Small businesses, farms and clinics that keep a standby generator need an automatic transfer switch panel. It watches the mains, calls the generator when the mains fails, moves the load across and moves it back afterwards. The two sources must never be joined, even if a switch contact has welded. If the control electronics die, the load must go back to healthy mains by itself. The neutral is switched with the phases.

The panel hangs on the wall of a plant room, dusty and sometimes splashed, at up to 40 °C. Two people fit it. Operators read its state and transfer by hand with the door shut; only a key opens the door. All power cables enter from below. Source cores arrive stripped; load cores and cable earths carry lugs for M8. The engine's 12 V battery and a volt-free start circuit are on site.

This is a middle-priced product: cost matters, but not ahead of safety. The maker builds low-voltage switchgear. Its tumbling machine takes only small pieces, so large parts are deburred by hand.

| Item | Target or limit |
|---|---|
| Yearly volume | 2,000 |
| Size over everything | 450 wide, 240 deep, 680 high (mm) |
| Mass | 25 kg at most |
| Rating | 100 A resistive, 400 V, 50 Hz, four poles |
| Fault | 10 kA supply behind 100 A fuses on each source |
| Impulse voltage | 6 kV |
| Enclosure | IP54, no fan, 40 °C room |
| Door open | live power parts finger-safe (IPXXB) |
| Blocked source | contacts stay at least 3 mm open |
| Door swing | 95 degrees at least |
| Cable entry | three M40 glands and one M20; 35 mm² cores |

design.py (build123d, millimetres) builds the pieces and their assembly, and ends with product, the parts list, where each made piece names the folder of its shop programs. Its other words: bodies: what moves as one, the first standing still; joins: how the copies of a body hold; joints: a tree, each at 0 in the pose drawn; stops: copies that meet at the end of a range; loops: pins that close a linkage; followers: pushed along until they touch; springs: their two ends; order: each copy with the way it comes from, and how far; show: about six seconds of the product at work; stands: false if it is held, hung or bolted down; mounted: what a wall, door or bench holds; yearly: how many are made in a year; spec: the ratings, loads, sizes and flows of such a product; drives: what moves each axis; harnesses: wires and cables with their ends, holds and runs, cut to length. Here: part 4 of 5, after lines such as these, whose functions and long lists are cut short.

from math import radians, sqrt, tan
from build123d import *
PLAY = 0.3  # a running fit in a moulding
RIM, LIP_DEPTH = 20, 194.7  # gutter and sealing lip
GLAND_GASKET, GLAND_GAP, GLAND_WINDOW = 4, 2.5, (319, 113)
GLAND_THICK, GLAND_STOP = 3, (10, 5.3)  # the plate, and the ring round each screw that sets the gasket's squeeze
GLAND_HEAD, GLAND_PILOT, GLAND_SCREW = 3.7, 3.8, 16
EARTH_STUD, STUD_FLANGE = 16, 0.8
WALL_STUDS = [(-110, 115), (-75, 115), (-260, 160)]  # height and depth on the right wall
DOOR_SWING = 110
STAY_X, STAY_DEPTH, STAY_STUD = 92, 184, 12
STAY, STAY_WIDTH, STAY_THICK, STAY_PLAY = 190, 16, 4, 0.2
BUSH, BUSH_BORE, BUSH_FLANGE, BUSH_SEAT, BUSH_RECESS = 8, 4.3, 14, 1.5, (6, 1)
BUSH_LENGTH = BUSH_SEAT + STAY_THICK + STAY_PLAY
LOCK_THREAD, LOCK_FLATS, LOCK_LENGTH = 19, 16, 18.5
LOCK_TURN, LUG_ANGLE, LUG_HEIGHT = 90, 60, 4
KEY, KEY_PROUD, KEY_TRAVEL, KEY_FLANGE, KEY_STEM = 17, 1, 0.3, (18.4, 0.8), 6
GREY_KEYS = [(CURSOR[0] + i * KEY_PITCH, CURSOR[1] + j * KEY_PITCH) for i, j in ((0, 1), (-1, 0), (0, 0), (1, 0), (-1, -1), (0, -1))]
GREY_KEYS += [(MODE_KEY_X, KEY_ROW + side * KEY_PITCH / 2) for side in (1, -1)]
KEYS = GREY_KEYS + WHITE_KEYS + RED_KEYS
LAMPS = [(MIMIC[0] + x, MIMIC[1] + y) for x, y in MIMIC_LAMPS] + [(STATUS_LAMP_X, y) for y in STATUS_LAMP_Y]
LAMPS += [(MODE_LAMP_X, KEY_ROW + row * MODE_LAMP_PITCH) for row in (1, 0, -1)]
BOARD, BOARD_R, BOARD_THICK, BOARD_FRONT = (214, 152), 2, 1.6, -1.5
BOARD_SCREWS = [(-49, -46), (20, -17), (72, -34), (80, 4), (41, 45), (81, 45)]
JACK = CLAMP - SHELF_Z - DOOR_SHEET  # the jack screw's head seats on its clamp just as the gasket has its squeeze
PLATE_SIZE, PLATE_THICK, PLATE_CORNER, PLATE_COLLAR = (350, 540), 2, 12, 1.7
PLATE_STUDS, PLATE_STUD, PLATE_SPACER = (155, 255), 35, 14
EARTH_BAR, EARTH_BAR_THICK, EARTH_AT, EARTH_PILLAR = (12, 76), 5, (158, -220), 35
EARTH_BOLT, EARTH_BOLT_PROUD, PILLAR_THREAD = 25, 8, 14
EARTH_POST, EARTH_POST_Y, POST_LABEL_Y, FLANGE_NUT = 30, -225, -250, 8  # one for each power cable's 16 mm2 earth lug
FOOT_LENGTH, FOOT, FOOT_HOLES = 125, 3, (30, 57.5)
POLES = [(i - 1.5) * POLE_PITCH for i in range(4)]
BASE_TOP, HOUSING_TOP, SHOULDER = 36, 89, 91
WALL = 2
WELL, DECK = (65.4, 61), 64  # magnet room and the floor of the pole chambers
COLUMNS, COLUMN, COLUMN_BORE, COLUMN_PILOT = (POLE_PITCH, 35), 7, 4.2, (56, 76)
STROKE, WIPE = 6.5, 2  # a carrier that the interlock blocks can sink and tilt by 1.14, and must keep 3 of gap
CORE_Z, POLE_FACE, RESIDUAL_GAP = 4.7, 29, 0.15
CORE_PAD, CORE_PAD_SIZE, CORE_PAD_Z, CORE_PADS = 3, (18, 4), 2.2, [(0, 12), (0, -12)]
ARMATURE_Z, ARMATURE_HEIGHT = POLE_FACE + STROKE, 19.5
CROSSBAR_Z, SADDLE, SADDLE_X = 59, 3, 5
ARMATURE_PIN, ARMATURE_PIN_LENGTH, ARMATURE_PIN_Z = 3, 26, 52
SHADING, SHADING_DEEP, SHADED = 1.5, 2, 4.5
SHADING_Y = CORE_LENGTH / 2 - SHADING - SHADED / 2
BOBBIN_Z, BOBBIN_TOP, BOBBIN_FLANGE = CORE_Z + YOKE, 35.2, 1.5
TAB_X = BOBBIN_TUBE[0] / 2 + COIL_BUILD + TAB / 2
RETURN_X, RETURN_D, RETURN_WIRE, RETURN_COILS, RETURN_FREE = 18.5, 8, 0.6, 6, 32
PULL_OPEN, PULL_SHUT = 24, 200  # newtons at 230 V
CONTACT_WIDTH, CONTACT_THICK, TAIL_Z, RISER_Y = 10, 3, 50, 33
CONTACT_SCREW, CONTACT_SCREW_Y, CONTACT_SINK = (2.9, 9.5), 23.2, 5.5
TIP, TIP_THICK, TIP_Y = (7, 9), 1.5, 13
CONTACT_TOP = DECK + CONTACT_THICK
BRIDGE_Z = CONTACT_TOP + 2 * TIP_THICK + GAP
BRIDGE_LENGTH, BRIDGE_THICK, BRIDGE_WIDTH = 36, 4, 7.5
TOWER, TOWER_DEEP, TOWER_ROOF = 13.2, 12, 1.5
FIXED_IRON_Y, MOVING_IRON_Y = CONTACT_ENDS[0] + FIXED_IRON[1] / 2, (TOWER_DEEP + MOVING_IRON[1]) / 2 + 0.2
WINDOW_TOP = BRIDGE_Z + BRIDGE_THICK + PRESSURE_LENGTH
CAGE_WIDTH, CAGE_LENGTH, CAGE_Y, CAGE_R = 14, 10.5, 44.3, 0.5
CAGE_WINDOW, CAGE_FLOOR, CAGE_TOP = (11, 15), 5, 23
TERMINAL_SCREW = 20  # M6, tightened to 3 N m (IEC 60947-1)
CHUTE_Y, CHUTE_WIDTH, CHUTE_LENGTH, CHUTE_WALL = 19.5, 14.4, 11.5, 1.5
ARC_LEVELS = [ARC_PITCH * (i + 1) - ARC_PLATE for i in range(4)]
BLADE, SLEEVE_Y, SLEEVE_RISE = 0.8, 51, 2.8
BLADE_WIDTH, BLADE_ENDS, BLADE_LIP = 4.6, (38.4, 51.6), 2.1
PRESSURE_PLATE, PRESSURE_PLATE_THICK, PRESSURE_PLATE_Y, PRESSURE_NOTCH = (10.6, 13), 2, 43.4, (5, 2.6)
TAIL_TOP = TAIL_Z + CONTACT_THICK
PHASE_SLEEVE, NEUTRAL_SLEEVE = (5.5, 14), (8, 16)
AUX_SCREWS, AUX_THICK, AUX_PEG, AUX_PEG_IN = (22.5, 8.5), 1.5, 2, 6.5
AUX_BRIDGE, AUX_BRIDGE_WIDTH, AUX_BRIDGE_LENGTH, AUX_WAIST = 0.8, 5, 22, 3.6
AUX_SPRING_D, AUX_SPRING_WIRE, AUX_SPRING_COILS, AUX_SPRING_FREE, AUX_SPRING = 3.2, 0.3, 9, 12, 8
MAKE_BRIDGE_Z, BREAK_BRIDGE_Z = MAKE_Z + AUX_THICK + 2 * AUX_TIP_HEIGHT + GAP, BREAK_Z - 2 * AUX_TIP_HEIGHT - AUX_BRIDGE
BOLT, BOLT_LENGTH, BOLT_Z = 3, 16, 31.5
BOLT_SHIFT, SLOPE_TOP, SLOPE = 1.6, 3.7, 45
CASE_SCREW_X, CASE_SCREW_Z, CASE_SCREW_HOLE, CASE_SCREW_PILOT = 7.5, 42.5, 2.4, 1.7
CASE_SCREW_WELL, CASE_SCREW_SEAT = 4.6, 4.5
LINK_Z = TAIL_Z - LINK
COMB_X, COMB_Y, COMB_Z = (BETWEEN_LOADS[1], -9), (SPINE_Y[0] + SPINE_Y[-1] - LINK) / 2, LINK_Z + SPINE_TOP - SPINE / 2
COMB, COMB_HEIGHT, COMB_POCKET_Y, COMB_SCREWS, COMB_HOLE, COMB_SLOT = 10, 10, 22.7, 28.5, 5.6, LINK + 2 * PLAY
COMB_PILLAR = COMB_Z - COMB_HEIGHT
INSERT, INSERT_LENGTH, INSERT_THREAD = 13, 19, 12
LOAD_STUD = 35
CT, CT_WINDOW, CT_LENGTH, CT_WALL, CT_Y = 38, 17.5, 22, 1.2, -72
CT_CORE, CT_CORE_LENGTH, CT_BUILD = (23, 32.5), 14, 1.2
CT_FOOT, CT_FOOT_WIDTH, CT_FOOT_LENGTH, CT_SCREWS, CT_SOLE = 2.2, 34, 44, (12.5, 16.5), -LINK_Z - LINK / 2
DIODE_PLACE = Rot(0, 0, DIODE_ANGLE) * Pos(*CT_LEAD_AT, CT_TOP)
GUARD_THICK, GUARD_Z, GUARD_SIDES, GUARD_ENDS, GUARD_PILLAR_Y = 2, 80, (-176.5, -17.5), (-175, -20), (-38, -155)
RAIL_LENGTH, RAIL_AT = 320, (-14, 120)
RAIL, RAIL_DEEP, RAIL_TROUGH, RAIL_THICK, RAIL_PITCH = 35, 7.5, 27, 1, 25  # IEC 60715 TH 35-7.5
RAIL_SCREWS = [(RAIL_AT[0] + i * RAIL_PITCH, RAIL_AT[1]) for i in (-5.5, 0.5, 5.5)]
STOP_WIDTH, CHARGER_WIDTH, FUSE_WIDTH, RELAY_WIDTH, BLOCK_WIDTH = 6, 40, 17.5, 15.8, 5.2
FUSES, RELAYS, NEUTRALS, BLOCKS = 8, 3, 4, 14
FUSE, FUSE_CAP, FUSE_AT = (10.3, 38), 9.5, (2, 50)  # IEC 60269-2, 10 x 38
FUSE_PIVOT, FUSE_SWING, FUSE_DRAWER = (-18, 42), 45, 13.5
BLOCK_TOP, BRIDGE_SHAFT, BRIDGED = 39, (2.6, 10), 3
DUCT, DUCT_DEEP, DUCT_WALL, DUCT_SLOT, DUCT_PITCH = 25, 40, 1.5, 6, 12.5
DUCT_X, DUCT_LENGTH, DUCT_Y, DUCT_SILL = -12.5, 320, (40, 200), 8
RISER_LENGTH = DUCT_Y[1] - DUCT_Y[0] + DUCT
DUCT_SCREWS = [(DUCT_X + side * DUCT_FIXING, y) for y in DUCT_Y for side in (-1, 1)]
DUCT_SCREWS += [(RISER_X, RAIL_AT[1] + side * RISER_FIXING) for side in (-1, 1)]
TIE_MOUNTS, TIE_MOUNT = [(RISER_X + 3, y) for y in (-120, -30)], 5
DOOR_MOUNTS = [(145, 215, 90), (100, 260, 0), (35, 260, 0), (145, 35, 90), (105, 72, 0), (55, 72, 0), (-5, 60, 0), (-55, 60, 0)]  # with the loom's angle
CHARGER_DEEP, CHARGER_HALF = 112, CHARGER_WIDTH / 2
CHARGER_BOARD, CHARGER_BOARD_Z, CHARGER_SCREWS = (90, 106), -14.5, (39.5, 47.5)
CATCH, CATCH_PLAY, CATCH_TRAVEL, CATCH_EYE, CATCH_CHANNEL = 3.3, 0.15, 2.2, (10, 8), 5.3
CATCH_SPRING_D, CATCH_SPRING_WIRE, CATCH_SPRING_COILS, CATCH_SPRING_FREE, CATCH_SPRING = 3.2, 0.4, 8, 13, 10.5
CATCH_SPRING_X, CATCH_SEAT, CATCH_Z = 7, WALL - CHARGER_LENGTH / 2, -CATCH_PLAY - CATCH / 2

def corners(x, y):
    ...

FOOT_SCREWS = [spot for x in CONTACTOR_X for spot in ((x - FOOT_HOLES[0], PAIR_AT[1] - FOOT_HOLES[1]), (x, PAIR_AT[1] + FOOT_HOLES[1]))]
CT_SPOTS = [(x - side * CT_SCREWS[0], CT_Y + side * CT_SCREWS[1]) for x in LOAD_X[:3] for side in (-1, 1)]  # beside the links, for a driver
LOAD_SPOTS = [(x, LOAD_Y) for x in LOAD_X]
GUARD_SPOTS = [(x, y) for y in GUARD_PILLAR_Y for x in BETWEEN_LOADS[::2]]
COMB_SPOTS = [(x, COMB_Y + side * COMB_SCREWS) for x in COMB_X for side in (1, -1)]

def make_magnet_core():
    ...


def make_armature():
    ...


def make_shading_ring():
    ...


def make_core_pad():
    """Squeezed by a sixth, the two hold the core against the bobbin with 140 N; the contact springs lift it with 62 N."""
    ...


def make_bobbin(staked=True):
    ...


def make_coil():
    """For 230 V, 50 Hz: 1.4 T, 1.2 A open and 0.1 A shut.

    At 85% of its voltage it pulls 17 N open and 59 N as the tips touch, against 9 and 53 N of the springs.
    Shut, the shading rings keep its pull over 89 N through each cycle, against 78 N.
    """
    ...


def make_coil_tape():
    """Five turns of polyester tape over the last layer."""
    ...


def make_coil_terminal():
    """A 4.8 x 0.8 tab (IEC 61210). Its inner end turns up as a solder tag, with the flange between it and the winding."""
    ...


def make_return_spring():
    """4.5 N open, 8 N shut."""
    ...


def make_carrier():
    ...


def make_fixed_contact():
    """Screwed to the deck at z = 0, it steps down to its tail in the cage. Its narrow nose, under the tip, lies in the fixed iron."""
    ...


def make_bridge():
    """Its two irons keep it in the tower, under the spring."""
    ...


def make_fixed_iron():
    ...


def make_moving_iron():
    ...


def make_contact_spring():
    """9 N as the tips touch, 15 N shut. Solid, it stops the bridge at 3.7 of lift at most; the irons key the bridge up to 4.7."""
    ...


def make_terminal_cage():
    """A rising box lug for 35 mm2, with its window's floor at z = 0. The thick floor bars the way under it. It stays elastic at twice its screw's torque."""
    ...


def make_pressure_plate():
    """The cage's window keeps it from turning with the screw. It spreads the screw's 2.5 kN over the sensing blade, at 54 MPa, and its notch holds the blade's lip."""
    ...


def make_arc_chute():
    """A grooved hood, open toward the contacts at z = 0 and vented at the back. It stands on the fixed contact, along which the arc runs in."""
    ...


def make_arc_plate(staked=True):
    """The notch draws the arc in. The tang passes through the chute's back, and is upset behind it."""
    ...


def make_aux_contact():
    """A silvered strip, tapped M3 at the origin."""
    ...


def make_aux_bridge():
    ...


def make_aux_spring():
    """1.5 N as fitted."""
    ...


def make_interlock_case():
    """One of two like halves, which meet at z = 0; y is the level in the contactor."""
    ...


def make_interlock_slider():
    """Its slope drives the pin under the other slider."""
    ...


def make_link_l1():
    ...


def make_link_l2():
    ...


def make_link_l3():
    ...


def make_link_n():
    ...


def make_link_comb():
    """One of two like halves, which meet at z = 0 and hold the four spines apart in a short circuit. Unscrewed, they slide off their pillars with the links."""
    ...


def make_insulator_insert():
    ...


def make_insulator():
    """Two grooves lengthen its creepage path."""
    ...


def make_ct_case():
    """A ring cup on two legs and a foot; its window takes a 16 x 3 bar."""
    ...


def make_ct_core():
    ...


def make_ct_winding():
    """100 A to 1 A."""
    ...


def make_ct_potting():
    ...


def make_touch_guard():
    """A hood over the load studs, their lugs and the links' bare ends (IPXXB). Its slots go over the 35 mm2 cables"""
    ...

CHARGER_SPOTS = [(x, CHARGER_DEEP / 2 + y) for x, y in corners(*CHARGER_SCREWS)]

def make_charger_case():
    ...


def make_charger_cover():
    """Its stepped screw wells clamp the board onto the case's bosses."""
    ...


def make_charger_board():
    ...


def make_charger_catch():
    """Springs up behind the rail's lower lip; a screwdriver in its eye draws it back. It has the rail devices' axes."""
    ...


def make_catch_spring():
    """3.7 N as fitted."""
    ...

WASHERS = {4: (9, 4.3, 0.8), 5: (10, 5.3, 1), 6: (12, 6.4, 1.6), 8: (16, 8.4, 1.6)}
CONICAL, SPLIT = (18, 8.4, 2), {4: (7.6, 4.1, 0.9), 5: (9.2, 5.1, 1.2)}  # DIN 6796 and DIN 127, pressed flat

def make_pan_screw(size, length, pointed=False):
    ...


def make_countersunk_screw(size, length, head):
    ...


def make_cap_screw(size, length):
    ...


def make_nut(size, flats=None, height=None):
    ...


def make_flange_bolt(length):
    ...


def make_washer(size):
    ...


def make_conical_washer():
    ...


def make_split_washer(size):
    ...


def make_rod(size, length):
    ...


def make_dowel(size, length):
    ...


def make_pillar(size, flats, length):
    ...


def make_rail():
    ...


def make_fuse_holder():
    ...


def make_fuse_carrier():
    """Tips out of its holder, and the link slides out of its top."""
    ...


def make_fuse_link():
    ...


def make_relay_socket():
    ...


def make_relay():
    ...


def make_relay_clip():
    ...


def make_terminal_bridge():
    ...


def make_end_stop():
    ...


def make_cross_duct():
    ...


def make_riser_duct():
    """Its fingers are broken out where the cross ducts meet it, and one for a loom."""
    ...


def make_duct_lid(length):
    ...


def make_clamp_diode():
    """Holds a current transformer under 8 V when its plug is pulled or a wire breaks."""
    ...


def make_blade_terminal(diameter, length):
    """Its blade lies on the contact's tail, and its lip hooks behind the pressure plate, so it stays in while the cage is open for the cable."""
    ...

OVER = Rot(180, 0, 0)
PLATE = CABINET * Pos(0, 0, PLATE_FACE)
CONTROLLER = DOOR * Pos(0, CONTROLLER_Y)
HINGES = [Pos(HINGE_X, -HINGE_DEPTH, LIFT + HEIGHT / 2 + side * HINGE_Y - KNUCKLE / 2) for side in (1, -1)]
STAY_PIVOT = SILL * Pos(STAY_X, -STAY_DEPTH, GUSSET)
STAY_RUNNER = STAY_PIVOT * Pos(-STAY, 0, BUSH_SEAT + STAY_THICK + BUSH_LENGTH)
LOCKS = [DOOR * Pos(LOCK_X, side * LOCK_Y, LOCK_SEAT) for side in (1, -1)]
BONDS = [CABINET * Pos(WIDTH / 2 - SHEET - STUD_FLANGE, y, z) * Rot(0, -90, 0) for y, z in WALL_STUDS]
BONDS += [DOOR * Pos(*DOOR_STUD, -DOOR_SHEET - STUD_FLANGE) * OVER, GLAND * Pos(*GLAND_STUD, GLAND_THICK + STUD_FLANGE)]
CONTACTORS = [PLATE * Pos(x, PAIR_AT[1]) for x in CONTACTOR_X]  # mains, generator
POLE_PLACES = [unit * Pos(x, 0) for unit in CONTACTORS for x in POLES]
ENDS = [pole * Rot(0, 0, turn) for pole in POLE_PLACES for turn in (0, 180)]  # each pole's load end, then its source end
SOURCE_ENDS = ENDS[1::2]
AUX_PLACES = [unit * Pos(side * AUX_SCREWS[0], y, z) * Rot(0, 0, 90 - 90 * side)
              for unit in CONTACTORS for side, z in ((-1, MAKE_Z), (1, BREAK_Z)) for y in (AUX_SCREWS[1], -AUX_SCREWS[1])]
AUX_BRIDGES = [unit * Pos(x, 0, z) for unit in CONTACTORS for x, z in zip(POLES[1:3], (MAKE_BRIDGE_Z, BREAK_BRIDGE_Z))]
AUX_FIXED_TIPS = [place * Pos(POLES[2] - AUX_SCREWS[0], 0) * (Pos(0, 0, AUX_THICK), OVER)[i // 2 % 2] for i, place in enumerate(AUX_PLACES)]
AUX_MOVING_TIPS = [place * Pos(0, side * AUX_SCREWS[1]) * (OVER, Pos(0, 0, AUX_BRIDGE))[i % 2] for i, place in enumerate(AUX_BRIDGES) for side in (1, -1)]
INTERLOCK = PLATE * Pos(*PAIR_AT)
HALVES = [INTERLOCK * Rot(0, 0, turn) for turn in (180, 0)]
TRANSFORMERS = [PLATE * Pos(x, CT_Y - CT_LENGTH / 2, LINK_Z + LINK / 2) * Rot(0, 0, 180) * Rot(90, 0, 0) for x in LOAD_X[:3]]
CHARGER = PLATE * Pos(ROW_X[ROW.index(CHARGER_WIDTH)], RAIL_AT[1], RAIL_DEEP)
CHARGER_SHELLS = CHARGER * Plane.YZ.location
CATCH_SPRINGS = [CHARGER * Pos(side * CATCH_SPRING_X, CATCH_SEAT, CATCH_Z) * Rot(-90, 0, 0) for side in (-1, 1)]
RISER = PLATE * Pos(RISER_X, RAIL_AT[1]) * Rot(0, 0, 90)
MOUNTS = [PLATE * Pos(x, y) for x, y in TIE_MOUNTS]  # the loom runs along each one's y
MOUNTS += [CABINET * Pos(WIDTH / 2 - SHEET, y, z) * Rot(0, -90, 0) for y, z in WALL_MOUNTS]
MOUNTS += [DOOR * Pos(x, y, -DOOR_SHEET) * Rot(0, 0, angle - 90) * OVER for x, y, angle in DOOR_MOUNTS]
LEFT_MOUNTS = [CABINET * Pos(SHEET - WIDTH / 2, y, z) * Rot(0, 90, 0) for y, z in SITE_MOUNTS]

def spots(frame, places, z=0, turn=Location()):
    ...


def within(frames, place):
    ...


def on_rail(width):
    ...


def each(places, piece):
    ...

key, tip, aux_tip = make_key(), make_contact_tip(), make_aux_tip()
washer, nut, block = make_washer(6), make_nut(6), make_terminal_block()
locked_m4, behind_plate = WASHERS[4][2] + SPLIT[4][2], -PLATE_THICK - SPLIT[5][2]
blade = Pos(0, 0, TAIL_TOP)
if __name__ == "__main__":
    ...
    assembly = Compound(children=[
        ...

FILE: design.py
        *each([place for unit in CONTACTORS for place in spots(unit, corners(*COLUMNS), BASE_TOP - FOOT, OVER)], make_pan_screw(2.9, 32, True)),  # Base screw
        *each([place for unit in CONTACTORS for place in spots(unit, corners(*COLUMNS), SHOULDER + WALL)], make_pan_screw(2.9, 25, True)),  # Cover screw
        *each(spots(PLATE, FOOT_SCREWS, FOOT), make_washer(4)),  # Foot washer
        *each(spots(PLATE, FOOT_SCREWS, FOOT + WASHERS[4][2]), make_split_washer(4)),  # Foot lock washer
        *each(spots(PLATE, FOOT_SCREWS, FOOT + locked_m4), make_pan_screw(4, 10)),  # Foot screw
        *each([place for unit in CONTACTORS for place in spots(unit, CORE_PADS, CORE_PAD_Z)], make_core_pad()),  # Core pad
        *each(within(CONTACTORS, Pos(0, 0, CORE_Z)), make_magnet_core()),  # Magnet core
        *each([unit * Pos(0, side * SHADING_Y, POLE_FACE - SHADING_DEEP) for unit in CONTACTORS for side in (1, -1)], make_shading_ring()),  # Shading ring
        *each(CONTACTORS, make_bobbin()),  # Bobbin
        *each(within(CONTACTORS, Pos(0, 0, BOBBIN_Z + BOBBIN_FLANGE)), make_coil()),  # Coil
        *each(within(CONTACTORS, Pos(0, 0, BOBBIN_Z + BOBBIN_FLANGE)), make_coil_tape()),  # Coil tape
        *each([unit * Pos(side * TAB_X, 0, BOBBIN_TOP) for unit in CONTACTORS for side in (-1, 1)], make_coil_terminal()),  # Coil terminal
        *each([unit * Pos(side * RETURN_X, 0, BOBBIN_TOP) for unit in CONTACTORS for side in (-1, 1)], make_return_spring()),  # Return spring
        *each(within(CONTACTORS, Pos(0, 0, ARMATURE_Z)), make_armature()),  # Armature
        *each(within(CONTACTORS, Pos(-ARMATURE_PIN_LENGTH / 2, 0, ARMATURE_PIN_Z) * Rot(0, 90, 0)), make_dowel(ARMATURE_PIN, ARMATURE_PIN_LENGTH)),  # Armature pin
        *each(within(CONTACTORS, Rot(90, 0, 0)), make_carrier()),  # Carrier
        *each(within(ENDS, Pos(0, 0, DECK)), make_fixed_contact()),  # Fixed contact
        *each(within(ENDS, Pos(0, CONTACT_SCREW_Y, CONTACT_TOP)), make_countersunk_screw(*CONTACT_SCREW, CONTACT_SINK)),  # Contact screw
        *each(within(ENDS, Pos(0, TIP_Y, CONTACT_TOP)), tip),  # Fixed tip
        *each(within(ENDS, Pos(0, TIP_Y, BRIDGE_Z - TIP_THICK)), tip),  # Moving tip
        *each(within(ENDS, Pos(0, FIXED_IRON_Y, DECK)), make_fixed_iron()),  # Fixed iron
        *each(within(ENDS, Pos(0, MOVING_IRON_Y, BRIDGE_Z + BRIDGE_THICK) * OVER), make_moving_iron()),  # Moving iron
        *each(within(POLE_PLACES, Pos(0, 0, BRIDGE_Z)), make_bridge()),  # Bridge

        *each(within(POLE_PLACES, Pos(0, 0, BRIDGE_Z + BRIDGE_THICK)), make_contact_spring()),  # Contact spring
        *each([end * Pos(0, CAGE_Y, (LINK_Z, TAIL_Z)[i % 2]) for i, end in enumerate(ENDS)], make_terminal_cage()),  # Terminal cage
        *each(within(SOURCE_ENDS, Pos(0, PRESSURE_PLATE_Y, TAIL_TOP + BLADE)), make_pressure_plate()),  # Pressure plate
        *each([end * Pos(0, CAGE_Y, TAIL_TOP + (0, BLADE + PRESSURE_PLATE_THICK)[i % 2] + TERMINAL_SCREW) for i, end in enumerate(ENDS)], make_cap_screw(6, TERMINAL_SCREW)),  # Terminal screw
        *each(within(ENDS, Pos(0, CHUTE_Y, CONTACT_TOP) * Rot(0, 0, 180) * Rot(90, 0, 0)), make_arc_chute()),  # Arc chute
        *each([end * Pos(0, CHUTE_Y, CONTACT_TOP + z) for end in ENDS for z in ARC_LEVELS], make_arc_plate()),  # Arc plate
        *each(AUX_PLACES, make_aux_contact()),  # Aux contact
        *each(within(AUX_PLACES, Pos(0, 0, AUX_THICK)), make_pan_screw(3, 5)),  # Aux screw
        *each(AUX_BRIDGES, make_aux_bridge()),  # Aux bridge
        *each(AUX_FIXED_TIPS, aux_tip),  # Aux fixed tip
        *each(AUX_MOVING_TIPS, aux_tip),  # Aux moving tip
        *each([unit * Pos(x, 0, z) for unit in CONTACTORS for x, z in zip(POLES[1:3], (MAKE_BRIDGE_Z + AUX_BRIDGE, BREAK_BRIDGE_Z - AUX_SPRING))], make_aux_spring()),  # Aux spring
        *each(within(SOURCE_ENDS[:3] + SOURCE_ENDS[4:7], blade), make_blade_terminal(*PHASE_SLEEVE)),  # Phase blade
        *each(within(SOURCE_ENDS[3::4], blade), make_blade_terminal(*NEUTRAL_SLEEVE)),  # Neutral blade

        *each(within(HALVES, Plane.YZ.location), make_interlock_case()),  # Interlock case
        *each(within(HALVES, Rot(90, 0, 0)), make_interlock_slider()),  # Interlock slider
        INTERLOCK * Pos(0, BOLT_LENGTH / 2, BOLT_Z) * Rot(90, 0, 0) * make_dowel(BOLT, BOLT_LENGTH),  # Interlock pin-1
        *each(within(HALVES, Plane.YZ.location * Pos(CASE_SCREW_X, CASE_SCREW_Z, CASE_SCREW_SEAT)), make_pan_screw(2.2, 9.5, True)),  # Interlock screw

        PLATE * Pos(*LOAD_SPOTS[0], LINK_Z) * make_link_l1(),  # Link L1-1
        PLATE * Pos(*LOAD_SPOTS[1], LINK_Z) * make_link_l2(),  # Link L2-1
        PLATE * Pos(*LOAD_SPOTS[2], LINK_Z) * make_link_l3(),  # Link L3-1
        PLATE * Pos(*LOAD_SPOTS[3], LINK_Z) * make_link_n(),  # Link N-1
        *each([PLATE * Pos(x, COMB_Y, COMB_Z) * turn for turn in (OVER, Location()) for x in COMB_X], make_link_comb()),  # Link comb
        *each(spots(PLATE, COMB_SPOTS), make_pillar(5, 8, COMB_PILLAR)),  # Comb pillar
        *each(spots(PLATE, COMB_SPOTS, COMB_Z + COMB_HEIGHT), make_pan_screw(5, 30)),  # Comb screw
        *each(spots(PLATE, LOAD_SPOTS), make_insulator()),  # Insulator
        *each(spots(PLATE, LOAD_SPOTS) + spots(PLATE, LOAD_SPOTS, LINK_Z, OVER), make_insulator_insert()),  # Insulator insert
        *each(spots(PLATE, LOAD_SPOTS, -PLATE_THICK, OVER), make_flange_bolt(12)),  # Insulator bolt
        *each(spots(PLATE, LOAD_SPOTS, LINK_Z - INSERT_THREAD + LOAD_STUD), make_rod(8, LOAD_STUD)),  # Load stud
        *each(spots(PLATE, LOAD_SPOTS, TAIL_Z), make_washer(8)),  # Load washer
        *each(spots(PLATE, LOAD_SPOTS, TAIL_Z + WASHERS[8][2]), make_conical_washer()),  # Load spring washer
        *each(spots(PLATE, LOAD_SPOTS, TAIL_Z + WASHERS[8][2] + CONICAL[2]), make_nut(8)),  # Load nut
        *each(TRANSFORMERS, make_ct_case()),  # CT case
        *each(within(TRANSFORMERS, Pos(0, 0, CT_WALL + CT_BUILD)), make_ct_core()),  # CT core
        *each(within(TRANSFORMERS, Pos(0, 0, CT_WALL + CT_BUILD)), make_ct_winding()),  # CT winding
        *each(within(TRANSFORMERS, DIODE_PLACE), make_clamp_diode()),  # Clamp diode
        *each(TRANSFORMERS, make_ct_potting()),  # CT potting
        *each(spots(PLATE, CT_SPOTS, CT_FOOT), make_pan_screw(4, 8)),  # CT screw
        PLATE * Pos(0, 0, GUARD_Z) * make_touch_guard(),  # Touch guard-1
        *each(spots(PLATE, GUARD_SPOTS), make_pillar(5, 8, GUARD_Z)),  # Guard pillar
        *each(spots(PLATE, GUARD_SPOTS, GUARD_Z + GUARD_THICK), make_pan_screw(5, 12)),  # Guard screw

        PLATE * Pos(*RAIL_AT) * make_rail(),  # DIN rail-1
        *each(spots(PLATE, RAIL_SCREWS, RAIL_THICK), make_pan_screw(4, 8)),  # Rail screw
        *each(on_rail(STOP_WIDTH), make_end_stop()),  # End stop
        CHARGER_SHELLS * make_charger_case(),  # Charger case-1
        CHARGER_SHELLS * make_charger_cover(),  # Charger cover-1
        CHARGER_SHELLS * Pos(0, CHARGER_DEEP / 2, CHARGER_BOARD_Z) * make_charger_board(),  # Charger board-1
        *each(spots(CHARGER_SHELLS, CHARGER_SPOTS, CHARGER_BOARD_Z + BOARD_THICK + WALL), make_pan_screw(2.9, 9.5, True)),  # Charger screw
        CHARGER * make_charger_catch(),  # Charger catch-1
        *each(CATCH_SPRINGS, make_catch_spring()),  # Catch spring
        *each(on_rail(FUSE_WIDTH), make_fuse_holder()),  # Fuse holder
        *each(on_rail(FUSE_WIDTH), make_fuse_carrier()),  # Fuse carrier
        *each(within(on_rail(FUSE_WIDTH), Pos(0, *FUSE_AT)), make_fuse_link()),  # Fuse link
        *each(on_rail(RELAY_WIDTH), make_relay_socket()),  # Relay socket
        *each(on_rail(RELAY_WIDTH), make_relay()),  # Relay
        *each(on_rail(RELAY_WIDTH), make_relay_clip()),  # Relay clip
        *each(on_rail(BLOCK_WIDTH)[:NEUTRALS], block),  # Neutral terminal
        *each(on_rail(BLOCK_WIDTH)[NEUTRALS:-1], block),  # Terminal block
        on_rail(BLOCK_WIDTH)[-1] * block,  # Earth terminal-1
        on_rail(BLOCK_WIDTH)[-2] * Pos(0, 0, BLOCK_TOP) * make_terminal_bridge(),  # Terminal bridge-1
        *each(spots(PLATE, [(DUCT_X, y) for y in DUCT_Y]), make_cross_duct()),  # Cross duct
        *each(spots(PLATE, [(DUCT_X, y) for y in DUCT_Y], DUCT_DEEP), make_duct_lid(DUCT_LENGTH)),  # Cross duct lid
        RISER * make_riser_duct(),  # Riser duct-1
        RISER * Pos(0, 0, DUCT_DEEP) * make_duct_lid(RISER_LENGTH),  # Riser duct lid-1
        *each(spots(PLATE, DUCT_SCREWS, DUCT_WALL), make_pan_screw(4, 8)),  # Duct screw
    ])

# ---------------------------------------------------------------- Product

FRONT, BACK, UP, DOWN, LEFT, RIGHT = [0, -1, 0], [0, 1, 0], [0, 0, 1], [0, 0, -1], [-1, 0, 0], [1, 0, 0]
SOURCES, LOCK_NAMES, PHASES = ["mains", "generator"], ["upper lock", "lower lock"], ["L1", "L2", "L3", "N"]
PAINT, BLACK, GREY, PALE, ZINC = "#d3d0c8 paint", "#121214 plastic", "#8e8f8b plastic", "#dedbcd plastic", "zinc steel"
STEEL, POLYAMIDE, BLEND, LAMINATIONS = "steel DC01", "PA6-GF30 V0", "PC-ABS V0", "electrical steel M400-50A"
SWITCH_UNIT = "tactile switch 12 x 12 x 7.3, SMD, flat round head, no pegs"
FUSE_UNIT = "DIN rail fuse holder 10 x 38 with gG fuse 6 A 500 V"
RELAY_UNIT = "plug-in relay 12 V 0.5 W, one changeover 16 A 250 V, on its DIN rail socket"


def point(frame, x=0, y=0, z=0):
    return [round(v, 3) for v in (frame * Pos(x, y, z)).position]


def names(piece, count, batch=0):
    """One batch of a piece's copies."""
    return [f"{piece}-{batch * count + i + 1}" for i in range(count)]


def move(way, distance):
    return [v * distance for v in way]


def put(copies, way=FRONT, travel=40):
    return {"put": [copies] if isinstance(copies, str) else copies, "from": way, "travel": travel}


def group(name, first, *steps):
    return {"group": name, "steps": [{"put": [first]}, *steps]}


def made(name, material, finish, folder=None, **more):
    return {name: {"folder": folder or name.lower().replace(" ", "_"), "material": material, "finish": finish, **more}}


def standard(size, *pieces, **more):
    return {name: {"bought": size, **more} for name in pieces}


def bought(name, sold_as, material, finish, grams, *threads):
    return {name: {"bought": sold_as, "material": material, "finish": finish, "grams": grams, **({"threads": list(threads)} if threads else {})}}


def thread(male, size, pitch, start, end, x=0):
    return {"male": male, "d": size, "pitch": pitch, "from": [x, 0, start], "to": [x, 0, end]}


def pillar_threads(size, pitch, length):
    return thread(False, size, pitch, 0, PILLAR_THREAD), thread(False, size, pitch, length, length - PILLAR_THREAD)


pieces = {
    **made("Body", STEEL, PAINT),
    **made("Roof", STEEL, PAINT),
    **made("Floor", STEEL, PAINT),
    **made("Gland plate", STEEL, PAINT),
    **made("Gland gasket", "foam", "black rubber"),
    **made("Plate spacer", "mild steel S235", ZINC),
    **made("Rating label", "PVC", "white plastic"),
    **made("Door", STEEL, PAINT),
    **made("Door gasket", "foam", "black rubber"),
    **made("Warning label", "PVC", "#ecc400 plastic"),
    **made("Hinge knuckle", "stainless steel 304", PAINT),
    **made("Hinge leaf", STEEL, PAINT),
    **made("Hinge pin", "free-cutting steel 11SMnPb30", ZINC),
    **made("Stay arm", STEEL, ZINC, threads=[thread(False, 4, 0.7, STAY_THICK, 0, -STAY)]),
    **made("Stay gusset", STEEL, PAINT),
    **made("Stay bush", "brass C360", "brass"),
    **made("Stay track", STEEL, PAINT),
    **made("Lock housing", "zinc", "chrome", threads=[thread(True, LOCK_THREAD, 1, -1, -LOCK_LENGTH)]),
    **made("Lock driver", "zinc", "chrome"),
    **made("Lock seal", "rubber EPDM", "black rubber"),
    **made("Lock cam", STEEL, ZINC),
    **made("Bezel", BLEND, BLACK),
    **made("Controller gasket", "foam", "black rubber"),
    **made("Window", "PC", "clear"),
    **made("Grey key", BLEND, "#b4b3b0 plastic", "key"),
    **made("White key", BLEND, "#e4e2dc plastic", "key"),
    **made("Red key", BLEND, "#b8242a plastic", "key"),
    **made("Key membrane", "rubber EPDM", "black rubber"),
    **made("Controller board", "FR4", "green plastic"),
    **made("Rear cover", BLEND, BLACK),
    **made("Controller clamp", STEEL, ZINC),
    **made("Mounting plate", "galvanised steel DX51D", ZINC),
    **made("Earth label", "PVC", "#e0a820 plastic"),
    **made("Earth bar", "brass C360", "nickel"),
    **made("Contactor base", POLYAMIDE, PALE),
    **made("Contactor housing", POLYAMIDE, GREY, set=True),
    **made("Contactor cover", POLYAMIDE, "#bcbdb9 plastic"),
    **made("Aux deck", POLYAMIDE, "#bcbdb9 plastic", set=True),
    **made("Contactor cap", POLYAMIDE, PALE),
    **made("Side blank", POLYAMIDE, GREY),
    **made("Core pad", "rubber NBR", "black rubber"),
    **made("Magnet core", LAMINATIONS, "steel"),
    **made("Shading ring", "copper ETP", "copper"),
    **made("Bobbin", POLYAMIDE, BLACK, set=True),
    **made("Coil", "copper winding", "copper"),
    **made("Coil tape", "insulation winding", "#e0c030 plastic"),
    **made("Coil terminal", "brass C260", "tin"),
    **made("Return spring", "spring steel", "steel"),
    **made("Armature", LAMINATIONS, "steel"),
    **made("Carrier", POLYAMIDE, BLACK),
    **made("Fixed contact", "copper ETP", "silver"),
    **made("Fixed tip", "silver contact AgSnO2", "silver", "contact_tip"),
    **made("Moving tip", "silver contact AgSnO2", "silver", "contact_tip"),
    **made("Bridge", "copper ETP", "silver"),
    **made("Fixed iron", STEEL, "silver"),
    **made("Moving iron", STEEL, "silver"),
    **made("Contact spring", "spring steel", "steel"),
    **made("Terminal cage", "steel C45", ZINC, threads=[thread(False, 6, 1, CAGE_TOP, CAGE_WINDOW[1])]),
    **made("Pressure plate", "steel C45", ZINC),
    **made("Arc chute", POLYAMIDE, PALE),
    **made("Arc plate", STEEL, ZINC, set=True),
    **made("Aux contact", "brass C260", "silver"),
    **made("Aux bridge", "phosphor bronze", "silver"),
    **made("Aux fixed tip", "silver contact AgNi", "silver", "aux_tip"),
    **made("Aux moving tip", "silver contact AgNi", "silver", "aux_tip"),
    **made("Aux spring", "spring steel", "steel"),
    **made("Interlock case", POLYAMIDE, BLACK),
    **made("Interlock slider", "acetal (POM)", "white plastic"),
    **made("Link L1", "copper ETP", "#5a3420 plastic"),  # the links are epoxy coated, but their tinned ends stay bare
    **made("Link L2", "copper ETP", "#1c1c1c plastic"),
    **made("Link L3", "copper ETP", "#6c6e70 plastic"),
    **made("Link N", "copper ETP", "#2f6fc0 plastic"),
    **made("Link comb", POLYAMIDE, PALE),
    **made("Insulator", "cast epoxy", "#9c2a1c plastic"),
    **made("Insulator insert", "brass C360", "brass", threads=[thread(False, 8, 1.25, 0, INSERT_THREAD)]),
    **made("CT case", POLYAMIDE, BLACK),
    **made("CT core", "grain-oriented electrical steel", "steel"),
    **made("CT winding", "copper winding", "copper"),
    **made("CT potting", "cast polyurethane", BLACK),
    **made("Touch guard", "PC", "clear"),
    **made("Charger case", BLEND, "#3c4044 plastic"),
    **made("Charger cover", BLEND, "#3c4044 plastic"),
    **made("Charger board", "FR4", "green plastic"),
    **made("Charger catch", "acetal (POM)", "#e07820 plastic"),
    **made("Catch spring", "spring steel", "steel"),
    **standard("ISO4032 M6", "Earth stud nut"),
    **standard("ISO7089 M6", "Earth stud washer"),
    **standard("ISO4032 M5", "Earth bar nut"),
    **standard("ISO7089 M5", "Earth bar washer"),
    **standard("ISO10511 M4", "Stay nut"),
    **standard("ORING 11x1.5", "Lock O-ring"),
    **standard("ISO7089 M4", "Cam washer", "Foot washer"),
    **standard("ISO4017 M4x10", "Cam screw"),
    **standard("TAPPING 2.9x9.5", "Board screw", "Charger screw"),
    **standard("TAPPING 2.9x19", "Rear cover screw"),
    **standard("TAPPING 3.5x13", "Clamp screw"),
    **standard(f"ISO7045 M4x{JACK}", "Jack screw"),
    **standard("ISO4762 M5x16", "Earth bar screw", finish=ZINC),
    **standard("ISO4762 M5x25", "Earth bolt", finish=ZINC),
    **standard("TAPPING 2.9x32", "Base screw"),
    **standard("TAPPING 2.9x25", "Cover screw"),
    **standard("ISO7045 M4x10", "Foot screw"),
    **standard("ISO7045 M4x8", "CT screw", "Rail screw", "Duct screw"),
    **standard("ISO4762 M6x20", "Terminal screw", finish=ZINC),
    **standard("ISO7045 M3x5", "Aux screw"),
    **standard("ISO2338 3x16", "Interlock pin"),
    **standard("TAPPING 2.2x9.5", "Interlock screw"),
    **standard("ROD M8x35", "Load stud"),
    **standard("ISO7089 M8", "Load washer", "Earth lug washer"),
    **standard("ISO4032 M8", "Load nut", "Earth lug nut"),
    **standard("ISO7045 M4x10", "Stay screw"),  # set in thread locker
    **standard("ISO7045 M5x12", "Guard screw"),
    **standard("ISO7045 M5x16", "Pillar screw"),
    **standard("ISO7045 M5x30", "Comb screw"),
    **bought("Gland screw", f"sheet-metal screw ST4.8 x {GLAND_SCREW}, flat end", "steel", ZINC, 3, thread(True, 4.8, -1.6, 0, -GLAND_SCREW)),
    **bought("Gland stop", f"spacer ring {GLAND_STOP[1]} x {GLAND_STOP[0]} x {GLAND_GAP}", "steel", ZINC, 1.1),
    **bought("Contact screw", "countersunk tapping screw ISO 7050 ST2.9 x 9.5, flat end", "steel", ZINC, 0.4, thread(True, CONTACT_SCREW[0], -1.1, -1.7, -CONTACT_SCREW[1])),
    **bought("Blanking plug", "blind grommet for an 8.5 hole", "TPE", "white plastic", 0.3),
    **bought("Plate stud", "weld stud M8 x 35, coppered", "mild steel S235", "copper", 13, thread(True, 8, 1.25, STUD_FLANGE, PLATE_STUD)),
    **bought("Earth stud", "weld stud M6 x 16, coppered", "mild steel S235", "copper", 3, thread(True, 6, 1, STUD_FLANGE, EARTH_STUD)),
    **bought("Stay stud", "weld stud M4 x 12, coppered", "mild steel S235", "copper", 1, thread(True, 4, 0.7, STUD_FLANGE, STAY_STUD)),
    **bought("Stay washer", "wide washer ISO 7093 for M4", "steel", ZINC, 0.8),
    **standard("split lock washer DIN 127 for M4", "Cam lock washer", "Foot lock washer", material="spring steel", finish=ZINC, grams=0.2),
    **standard("split lock washer DIN 127 for M5", "Earth lock washer", "Pillar lock washer", material="spring steel", finish=ZINC, grams=0.4),
    **bought("Insulator bolt", "serrated flange bolt M8 x 12", "steel", ZINC, 12, thread(True, 8, 1.25, 0, -12)),
    **bought("Armature pin", "grooved pin ISO 8741, 3 x 26", "steel", "steel", 1.4),  # its grooves bite into one cheek; drawn smooth
    **standard("serrated flange nut M8", "Plate nut", "Earth post nut", material="steel", finish=ZINC, grams=7, threads=[thread(False, 8, 1.25, 0, FLANGE_NUT)]),
    **bought("Earth post", "serrated flange bolt M8 x 30", "steel", ZINC, 18, thread(True, 8, 1.25, 0, -EARTH_POST)),
    **bought("Lock nut", "thin nut M19 x 1", "steel", ZINC, 4, thread(False, LOCK_THREAD, 1, 0, 4)),
    **bought("Display", "graphic LCD module 128 x 64, 3.3 V 0.2 W", "glass", "#55665f plastic", 35),
    **bought("Key switch", SWITCH_UNIT, "PA6", BLACK, 0.7),
    **bought("Switch plunger", SWITCH_UNIT, "PA6", PALE, 0.2),
    **bought("Light pipe", "press-fit light pipe 3 x 11", "PC", "#c8ccc8 plastic", 0.1),
    **bought("Earth pillar", f"hexagon spacer M5 x {EARTH_PILLAR}", "brass", "nickel", 12, *pillar_threads(5, 0.8, EARTH_PILLAR)),
    **bought("Guard pillar", f"insulating hexagon spacer M5 x {GUARD_Z}", "PA6-GF30", PALE, 5, *pillar_threads(5, 0.8, GUARD_Z)),
    **bought("Comb pillar", f"insulating hexagon spacer M5 x {COMB_PILLAR:g}", "PA6-GF30", PALE, 4, *pillar_threads(5, 0.8, COMB_PILLAR)),
    **standard("conical spring washer DIN 6796 for M8", "Load spring washer", "Earth spring washer", material="spring steel", finish="blackened steel", grams=3),
    **bought("Clamp diode", "two-way suppressor diode P6KE6.8CA", "epoxy moulding compound", BLACK, 0.4),
    **bought("Phase blade", f"insulated lipped blade terminal 1.5 mm2, {BLADE_WIDTH} wide", "copper", "#b01c24 plastic", 1),
    **bought("Neutral blade", f"insulated lipped blade terminal 6 mm2, {BLADE_WIDTH} wide", "copper", "#dcb41c plastic", 2),
    **bought("DIN rail", f"slotted DIN rail 35 x 7.5, {RAIL_LENGTH} long", "galvanised steel DX51D", ZINC, 100),
    **bought("End stop", f"snap-on end stop for DIN rail, {STOP_WIDTH} wide", "PA6", GREY, 7),
    **bought("Fuse holder", FUSE_UNIT, "PA6", "#e6e6e2 plastic", 45),
    **bought("Fuse carrier", FUSE_UNIT, "PA6", "#e6e6e2 plastic", 7),
    **bought("Fuse link", FUSE_UNIT, "ceramic", "nickel", 8),
    **bought("Relay socket", RELAY_UNIT, "PA6", "#24508c plastic", 35),
    **bought("Relay", RELAY_UNIT, "PC", "#d89030 plastic", 18),
    **bought("Relay clip", RELAY_UNIT, "PA6", BLACK, 1),
    **bought("Neutral terminal", "DIN rail feed-through terminal 2.5 mm2, blue", "PA6", "#2f6fc0 plastic", 8),
    **bought("Terminal block", "DIN rail feed-through terminal 2.5 mm2", "PA6", "#a4a6a4 plastic", 8),
    **bought("Earth terminal", "DIN rail earth terminal 2.5 mm2", "PA6", "#7cb030 plastic", 12),
    **bought("Terminal bridge", "plug-in bridge for 3 terminals of 5.2", "copper", "#b8242a plastic", 2),
    **bought("Cross duct", "slotted wiring duct 25 x 40, 320 long", "PVC", GREY, 50),
    **bought("Cross duct lid", "wiring duct lid 25, 320 long", "PVC", GREY, 15),
    **bought("Riser duct", "slotted wiring duct 25 x 40, 185 long", "PVC", GREY, 26),
    **bought("Riser duct lid", "wiring duct lid 25, 185 long", "PVC", GREY, 9),
    **bought("Tie mount", "adhesive cable tie mount 19 x 19", "PA6", "white plastic", 1),
}

# Cabinet and door
KEY_COPIES = names("Grey key", len(GREY_KEYS)) + names("White key", 2) + names("Red key", 2)
BLADES = [*names("Phase blade", 3), "Neutral blade-1", *names("Phase blade", 3, 1), "Neutral blade-2"]
TERMINALS = [*names("Neutral terminal", NEUTRALS), *names("Terminal block", BLOCKS - NEUTRALS - 1), "Earth terminal-1"]
RAIL_UNITS = [["End stop-1"], ["End stop-2"], *zip(*[names(piece, FUSES) for piece in ("Fuse holder", "Fuse carrier", "Fuse link")]),
              *zip(*[names(piece, RELAYS) for piece in ("Relay socket", "Relay", "Relay clip")]), *zip(TERMINALS), ["End stop-3"]]
MOUNT_COPIES = names("Tie mount", len(MOUNTS))
ON_PLATE, ON_WALL, ON_DOOR = MOUNT_COPIES[:len(TIE_MOUNTS)], MOUNT_COPIES[len(TIE_MOUNTS):-len(DOOR_MOUNTS)], MOUNT_COPIES[-len(DOOR_MOUNTS):]
ON_LEFT_WALL = names("Tie mount", len(MOUNTS + LEFT_MOUNTS))[len(MOUNTS):]
WALL_BONDS, DOOR_BOND, GLAND_BOND = (1, 2, 3), 4, 5


def bond_parts(n):
    return [f"Earth stud nut-{n}", f"Earth stud washer-{n}", f"Earth stud nut-{n + len(BONDS)}"]


def bond_steps(way, *studs):
    return [put(list(copies), way, 20) for copies in zip(*map(bond_parts, studs))]


bodies = {
    "cabinet": ["Body-1"],
    "door": ["Door-1", "Door gasket-1", "Warning label-1", *names("Hinge leaf", 2), *names("Hinge pin", 2), "Stay track-1",
             *names("Lock housing", 2), *names("Lock seal", 2), *names("Lock nut", 2),
             f"Earth stud-{DOOR_BOND}", *bond_parts(DOOR_BOND), *ON_DOOR,
             "Bezel-1", "Controller gasket-1", "Window-1", "Key membrane-1", "Display-1", "Controller board-1", "Rear cover-1",
             *names("Key switch", len(KEYS)), *names("Light pipe", len(LAMPS)), *names("Board screw", len(BOARD_SCREWS)),
             *names("Rear cover screw", 4), *names("Controller clamp", 4), *names("Clamp screw", 4), *names("Jack screw", 4)],
    "stay": ["Stay arm-1", "Stay bush-2", "Stay screw-1"],
}
joins = [
    ["Roof-1", "Body-1", "weld"], ["Floor-1", "Body-1", "weld"],  # tight seams along back, sides and mitres, ground flush
    *[[copy, "Body-1", "weld"] for copy in names("Plate stud", 4) + names("Earth stud", len(WALL_STUDS)) + names("Hinge knuckle", 2)],
    *[[copy, "Door-1", "weld"] for copy in [f"Earth stud-{DOOR_BOND}", *names("Hinge leaf", 2), "Stay track-1"]],
    [f"Earth stud-{GLAND_BOND}", "Gland plate-1", "weld"],
    *[["Stay gusset-1", copy, "weld"] for copy in ("Floor-1", "Body-1", "Stay stud-1")],
    *[[copy, "Body-1", "snap"] for copy in names("Blanking plug", 4)],
    ["Door gasket-1", "Door-1", "glue"], ["Warning label-1", "Door-1", "glue"], ["Rating label-1", "Body-1", "glue"],
    *[[f"Hinge pin-{n}", f"Hinge leaf-{n}", "press"] for n in (1, 2)],
    ["Window-1", "Bezel-1", "glue"], ["Key membrane-1", "Bezel-1", "glue"],
    *[[copy, "Bezel-1", "press"] for copy in names("Light pipe", len(LAMPS))],  # by crush ribs, drawn as a plain oversize
    *[[copy, "Controller board-1", "solder"] for copy in ["Display-1", *names("Key switch", len(KEYS))]],
    *[[copy, "Mounting plate-1", "glue"] for copy in names("Earth label", 2) + ON_PLATE],
    *[[copy, "Body-1", "glue"] for copy in ON_WALL + ON_LEFT_WALL], *[[copy, "Door-1", "glue"] for copy in ON_DOOR],
    *[[unit[0], "DIN rail-1", "snap"] for unit in RAIL_UNITS],
    *[["Terminal bridge-1", copy, "press"] for copy in TERMINALS[-BRIDGED:]],  # its prongs are sprung
    ["Cross duct lid-1", "Cross duct-1", "snap"], ["Cross duct lid-2", "Cross duct-2", "snap"], ["Riser duct lid-1", "Riser duct-1", "snap"],
]
joints = [{"name": "door", "type": "hinge", "on": "cabinet", "moves": "door", "at": point(HINGES[0]), "axis": UP, "range": [0, DOOR_SWING],
           "after": {name: LOCK_TURN for name in LOCK_NAMES}, "holds_by": "hand"},
          {"name": "stay", "type": "hinge", "on": "cabinet", "moves": "stay", "at": point(STAY_PIVOT, z=BUSH_SEAT), "axis": UP}]
loops = [{"between": ["door", "stay"], "type": "slot", "at": point(STAY_RUNNER, z=-(BUSH_SEAT + BUSH_LENGTH) / 2), "axis": UP, "along": RIGHT}]
stops = [{"joint": "door", "at": DOOR_SWING, "between": ["Stay track-1", "Stay bush-2"]}]
followers, springs, drives = [], [], []

for n, (name, lock) in enumerate(zip(LOCK_NAMES, LOCKS), 1):
    bodies[name] = [f"{piece}-{n}" for piece in ("Lock driver", "Lock O-ring", "Lock cam", "Cam washer", "Cam lock washer", "Cam screw")]
    joints.append({"name": name, "type": "hinge", "on": "door", "moves": name, "at": point(lock), "axis": FRONT, "range": [0, LOCK_TURN],
                   "holds_by": [f"Lock O-ring-{n}", f"Lock housing-{n}"]})
    stops += [{"joint": name, "at": end, "between": [f"Lock driver-{n}", f"Lock housing-{n}"]} for end in (0, LOCK_TURN)]

for n, (copy, spot) in enumerate(zip(KEY_COPIES, KEYS), 1):
    bodies[f"key {n}"] = [copy, f"Switch plunger-{n}"]  # the key is shut in between the bezel and the plunger
    joints.append({"name": f"key {n}", "type": "slide", "on": "door", "moves": f"key {n}", "at": point(CONTROLLER, *spot), "axis": BACK,
                   "range": [0, KEY_TRAVEL], "holds_by": "hand"})  # the switch's dome returns it

for n, holder in enumerate(on_rail(FUSE_WIDTH), 1):
    bodies[f"fuse {n}"] = [f"Fuse carrier-{n}", f"Fuse link-{n}"]
    joints.append({"name": f"fuse {n}", "type": "hinge", "on": "cabinet", "moves": f"fuse {n}", "at": point(holder, 0, *FUSE_PIVOT), "axis": RIGHT,
                   "range": [0, FUSE_SWING], "holds_by": "hand"})  # shut, the holder's clips grip its link

bodies["catch"] = ["Charger catch-1"]
joints.append({"name": "catch", "type": "slide", "on": "cabinet", "moves": "catch", "at": point(CHARGER, 0, CATCH_SEAT, CATCH_Z), "axis": DOWN, "range": [0, CATCH_TRAVEL]})
stops += [{"joint": "catch", "at": end, "between": ["Charger catch-1", "Charger case-1"]} for end in (0, CATCH_TRAVEL)]
springs += [{"copy": copy, "from": ["cabinet", point(seat)], "to": ["catch", point(seat, z=CATCH_SPRING)]} for copy, seat in zip(names("Catch spring", 2), CATCH_SPRINGS)]

# Contactors: each carrier is drawn in by its magnet, and its bridges give way on their springs as they touch
for k, (source, unit) in enumerate(zip(SOURCES, CONTACTORS)):
    n = k + 1
    bodies[source] = [f"Carrier-{n}", f"Armature-{n}", f"Armature pin-{n}", f"Interlock slider-{n}"]  # the slider runs in its own case, led by the fork
    joints.append({"name": source, "type": "slide", "on": "cabinet", "moves": source, "at": point(unit, z=DECK), "axis": BACK, "range": [0, STROKE]})
    stops += [{"joint": source, "at": 0, "between": [f"Carrier-{n}", f"Contactor housing-{n}"]},
              {"joint": source, "at": STROKE, "between": [f"Armature-{n}", f"Magnet core-{n}"]}]
    drives.append({"joint": source, "by": [f"Coil-{n}", f"Armature-{n}"], "speed": 300, "brake": False,
                   "rated": PULL_OPEN, "peak": PULL_SHUT})  # the pull rises from the one to the other along the stroke
    springs += [{"copy": copy, "from": ["cabinet", point(unit, x, 0, BOBBIN_TOP)], "to": [source, point(unit, x, 0, CROSSBAR_Z)]}
                for copy, x in zip(names("Return spring", 2, k), (-RETURN_X, RETURN_X))]
    joins += [[f"Armature pin-{n}", f"Carrier-{n}", "press"], [f"Coil-{n}", f"Bobbin-{n}", "linked"], [f"Coil tape-{n}", f"Coil-{n}", "glue"]]
    joins += [[copy, f"Magnet core-{n}", how] for copy in names("Shading ring", 2, k) for how in ("press", "glue")]  # bedded in hot-cured epoxy
    joins += [[copy, f"Coil-{n}", "solder"] for copy in names("Coil terminal", 2, k)]
    for moulding, strip, count in (("Bobbin", "Coil terminal", 2), ("Contactor housing", "Aux deck", 1), ("Aux deck", "Aux contact", 4)):
        joins += [[f"{moulding}-{n}", copy, "stake"] for copy in names(strip, count, k)]

    # Name, copies, the two that touch, spring, x, level of the spring on the bridge and on the carrier
    make_seat = MAKE_BRIDGE_Z + AUX_BRIDGE
    bridges = [(f"{source} {phase}", [f"Bridge-{p + 1}", *names("Moving tip", 2, p), *names("Moving iron", 2, p)], [f"Moving tip-{2 * p + 1}", f"Fixed tip-{2 * p + 1}"],
                f"Contact spring-{p + 1}", x, BRIDGE_Z + BRIDGE_THICK, WINDOW_TOP) for p, (phase, x) in enumerate(zip(PHASES, POLES), 4 * k)]
    bridges += [(f"{source} make", [f"Aux bridge-{2 * k + 1}", *names("Aux moving tip", 2, 2 * k)], [f"Aux moving tip-{4 * k + 1}", f"Aux fixed tip-{4 * k + 1}"],
                 f"Aux spring-{2 * k + 1}", POLES[1], make_seat, make_seat + AUX_SPRING),
                (f"{source} break", [f"Aux bridge-{2 * k + 2}", *names("Aux moving tip", 2, 2 * k + 1)], [f"Aux moving tip-{4 * k + 3}", f"Aux fixed tip-{4 * k + 3}"],
                 f"Aux spring-{2 * k + 2}", POLES[2], BREAK_BRIDGE_Z, BREAK_BRIDGE_Z - AUX_SPRING)]
    for name, copies, touching, spring, x, seat, abutment in bridges:
        bodies[name] = copies
        bodies[source].append(spring)
        joints.append({"name": name, "type": "slide", "on": source, "moves": name, "at": point(unit, x, 0, seat), "axis": FRONT, "range": [0, WIPE]})
        followers.append({"joint": name, "between": touching, "toward": 1 if seat > abutment else -1})
        springs.append({"copy": spring, "from": [source, point(unit, x, 0, abutment)], "to": [name, point(unit, x, 0, seat)]})

for i in range(len(ENDS)):
    for piece in ("tip", "iron"):  # silver brazed by induction in one heat
        joins += [[f"Fixed {piece}-{i + 1}", f"Fixed contact-{i + 1}", "solder"], [f"Moving {piece}-{i + 1}", f"Bridge-{i // 2 + 1}", "solder"]]
    joins += [[copy, f"Arc chute-{i + 1}", "stake"] for copy in names("Arc plate", len(ARC_LEVELS), i)]

for i in range(len(AUX_PLACES)):  # resistance brazed
    joins += [[f"Aux fixed tip-{i + 1}", f"Aux contact-{i + 1}", "solder"], [f"Aux moving tip-{i + 1}", f"Aux bridge-{i // 2 + 1}", "solder"]]

bodies["interlock"] = ["Interlock pin-1"]
joints.append({"name": "interlock", "type": "slide", "on": "cabinet", "moves": "interlock", "at": point(INTERLOCK, z=BOLT_Z), "axis": RIGHT,
               "range": [-BOLT_SHIFT, BOLT_SHIFT]})
followers.append({"joint": "interlock", "between": ["Interlock pin-1", *names("Interlock slider", 2)], "pushed": True})

joins += [[f"Insulator-{i % 4 + 1}", f"Insulator insert-{i + 1}", "overmould"] for i in range(8)]
joins += [[f"CT potting-{n}", f"{piece}-{n}", "glue"] for n in (1, 2, 3) for piece in ("CT case", "CT winding")]
joins += [[f"CT winding-{n}", f"CT core-{n}", "linked"] for n in (1, 2, 3)]  # wound through the ring
joins += [[f"Clamp diode-{n}", f"CT winding-{n}", "solder"] for n in (1, 2, 3)]  # across its start and finish


def contactor_steps(k):
    """Builds one contactor aside, from its small groups up."""
    n = k + 1
    ends, poles = range(8 * k + 1, 8 * k + 9), range(4 * k + 1, 4 * k + 5)
    return [
        *[group(f"terminal {i}", f"Fixed contact-{i}", put(f"Fixed tip-{i}"), put(f"Fixed iron-{i}", BACK),
                *([put(f"Terminal cage-{i}", UP)] if i % 2 else [put(f"Terminal cage-{i}", DOWN), put(f"Pressure plate-{i // 2}", DOWN)])) for i in ends],
        *[group(f"chute {i}", f"Arc chute-{i}", put(names("Arc plate", len(ARC_LEVELS), i - 1), DOWN if i % 2 else UP, 15)) for i in ends],
        *[group(f"bridge {i}", f"Bridge-{i}", put(names("Moving tip", 2, i - 1), BACK), put(names("Moving iron", 2, i - 1))) for i in poles],
        *[group(f"aux contact {i}", f"Aux contact-{i}", put(f"Aux fixed tip-{i}", way)) for i, way in zip(poles, (FRONT, FRONT, BACK, BACK))],
        *[group(f"aux bridge {i}", f"Aux bridge-{i}", put(names("Aux moving tip", 2, i - 1), way)) for i, way in ((2 * k + 1, BACK), (2 * k + 2, FRONT))],
        group(f"core {n}", f"Magnet core-{n}", put(names("Shading ring", 2, k))),
        group(f"coil {n}", f"Bobbin-{n}", put(names("Coil terminal", 2, k)), *[{"put": [f"{piece}-{n}"], "in_place": "wound"} for piece in ("Coil", "Coil tape")]),
        group(f"carrier {n}", f"Carrier-{n}", put(f"Armature-{n}", BACK), put(f"Armature pin-{n}", RIGHT, 50)),
        group(f"poles {n}", f"Contactor housing-{n}",
              *[put(f"@terminal {i}", FRONT, 60) for i in ends], put(names("Contact screw", 8, k)),
              put(f"@carrier {n}", BACK, 80),
              *[{"put": [f"@bridge {i}"], "path": [move(FRONT, BRIDGE_THICK + 1), move(RIGHT if i % 2 else LEFT, PLAY / 2), move(UP, 26), move(FRONT, 50)]} for i in poles],
              {"put": names("Contact spring", 4, k), "path": [move(UP, TOWER_DEEP), move(FRONT, 50)]},
              *[put(f"@chute {i}") for i in ends], put(names("Terminal screw", 8, k)[::2]), put(f"Aux deck-{n}")),
        group(f"contactor {n}", f"Contactor base-{n}",
              put(names("Core pad", 2, k)), put(f"@core {n}"), put(f"@coil {n}"), put(names("Return spring", 2, k)), put(f"Side blank-{n}"),
              put(f"@poles {n}"), put(names("Base screw", 4, k), BACK, 70),
              put(f"@aux contact {4 * k + 1}"), put(f"@aux contact {4 * k + 2}"),
              {"put": [f"@aux bridge {2 * k + 1}"], "path": [move(FRONT, 4), move(UP, 65)]},
              {"put": [f"@aux bridge {2 * k + 2}"], "path": [move(BACK, 2), move(UP, 65)]},
              put(names("Aux spring", 2, k), UP, 60), put(f"@aux contact {4 * k + 3}"), put(f"@aux contact {4 * k + 4}"), put(names("Aux screw", 4, k))),
    ]


def pillar_screws(count, batch):
    return [put(names(piece, count, batch), BACK) for piece in ("Pillar lock washer", "Pillar screw")]


order = [
    {"put": ["Body-1"]}, put("Floor-1", DOWN), put("Roof-1", UP),
    put(names("Plate stud", 4), FRONT, 200), put(names("Hinge knuckle", 2), RIGHT),
    {"put": ["Stay gusset-1"], "path": [move(LEFT, 2 * RIM), move(FRONT, 60)]}, put("Stay stud-1", UP), put(names("Earth stud", len(WALL_STUDS)), LEFT),
    put(names("Blanking plug", 4), BACK), put(["Rating label-1", *ON_WALL], LEFT), put(ON_LEFT_WALL, RIGHT), put(names("Plate spacer", 4), FRONT, 200),

    *contactor_steps(0), *contactor_steps(1),
    group("interlock", "Interlock case-1", put("Interlock slider-1", RIGHT), put("Interlock pin-1", RIGHT), put("Interlock slider-2", RIGHT),
          put("Interlock case-2", RIGHT), put("Interlock screw-1", LEFT), put("Interlock screw-2", RIGHT)),
    group("changeover", "@contactor 1", put("@interlock", RIGHT), put("@contactor 2", RIGHT)),
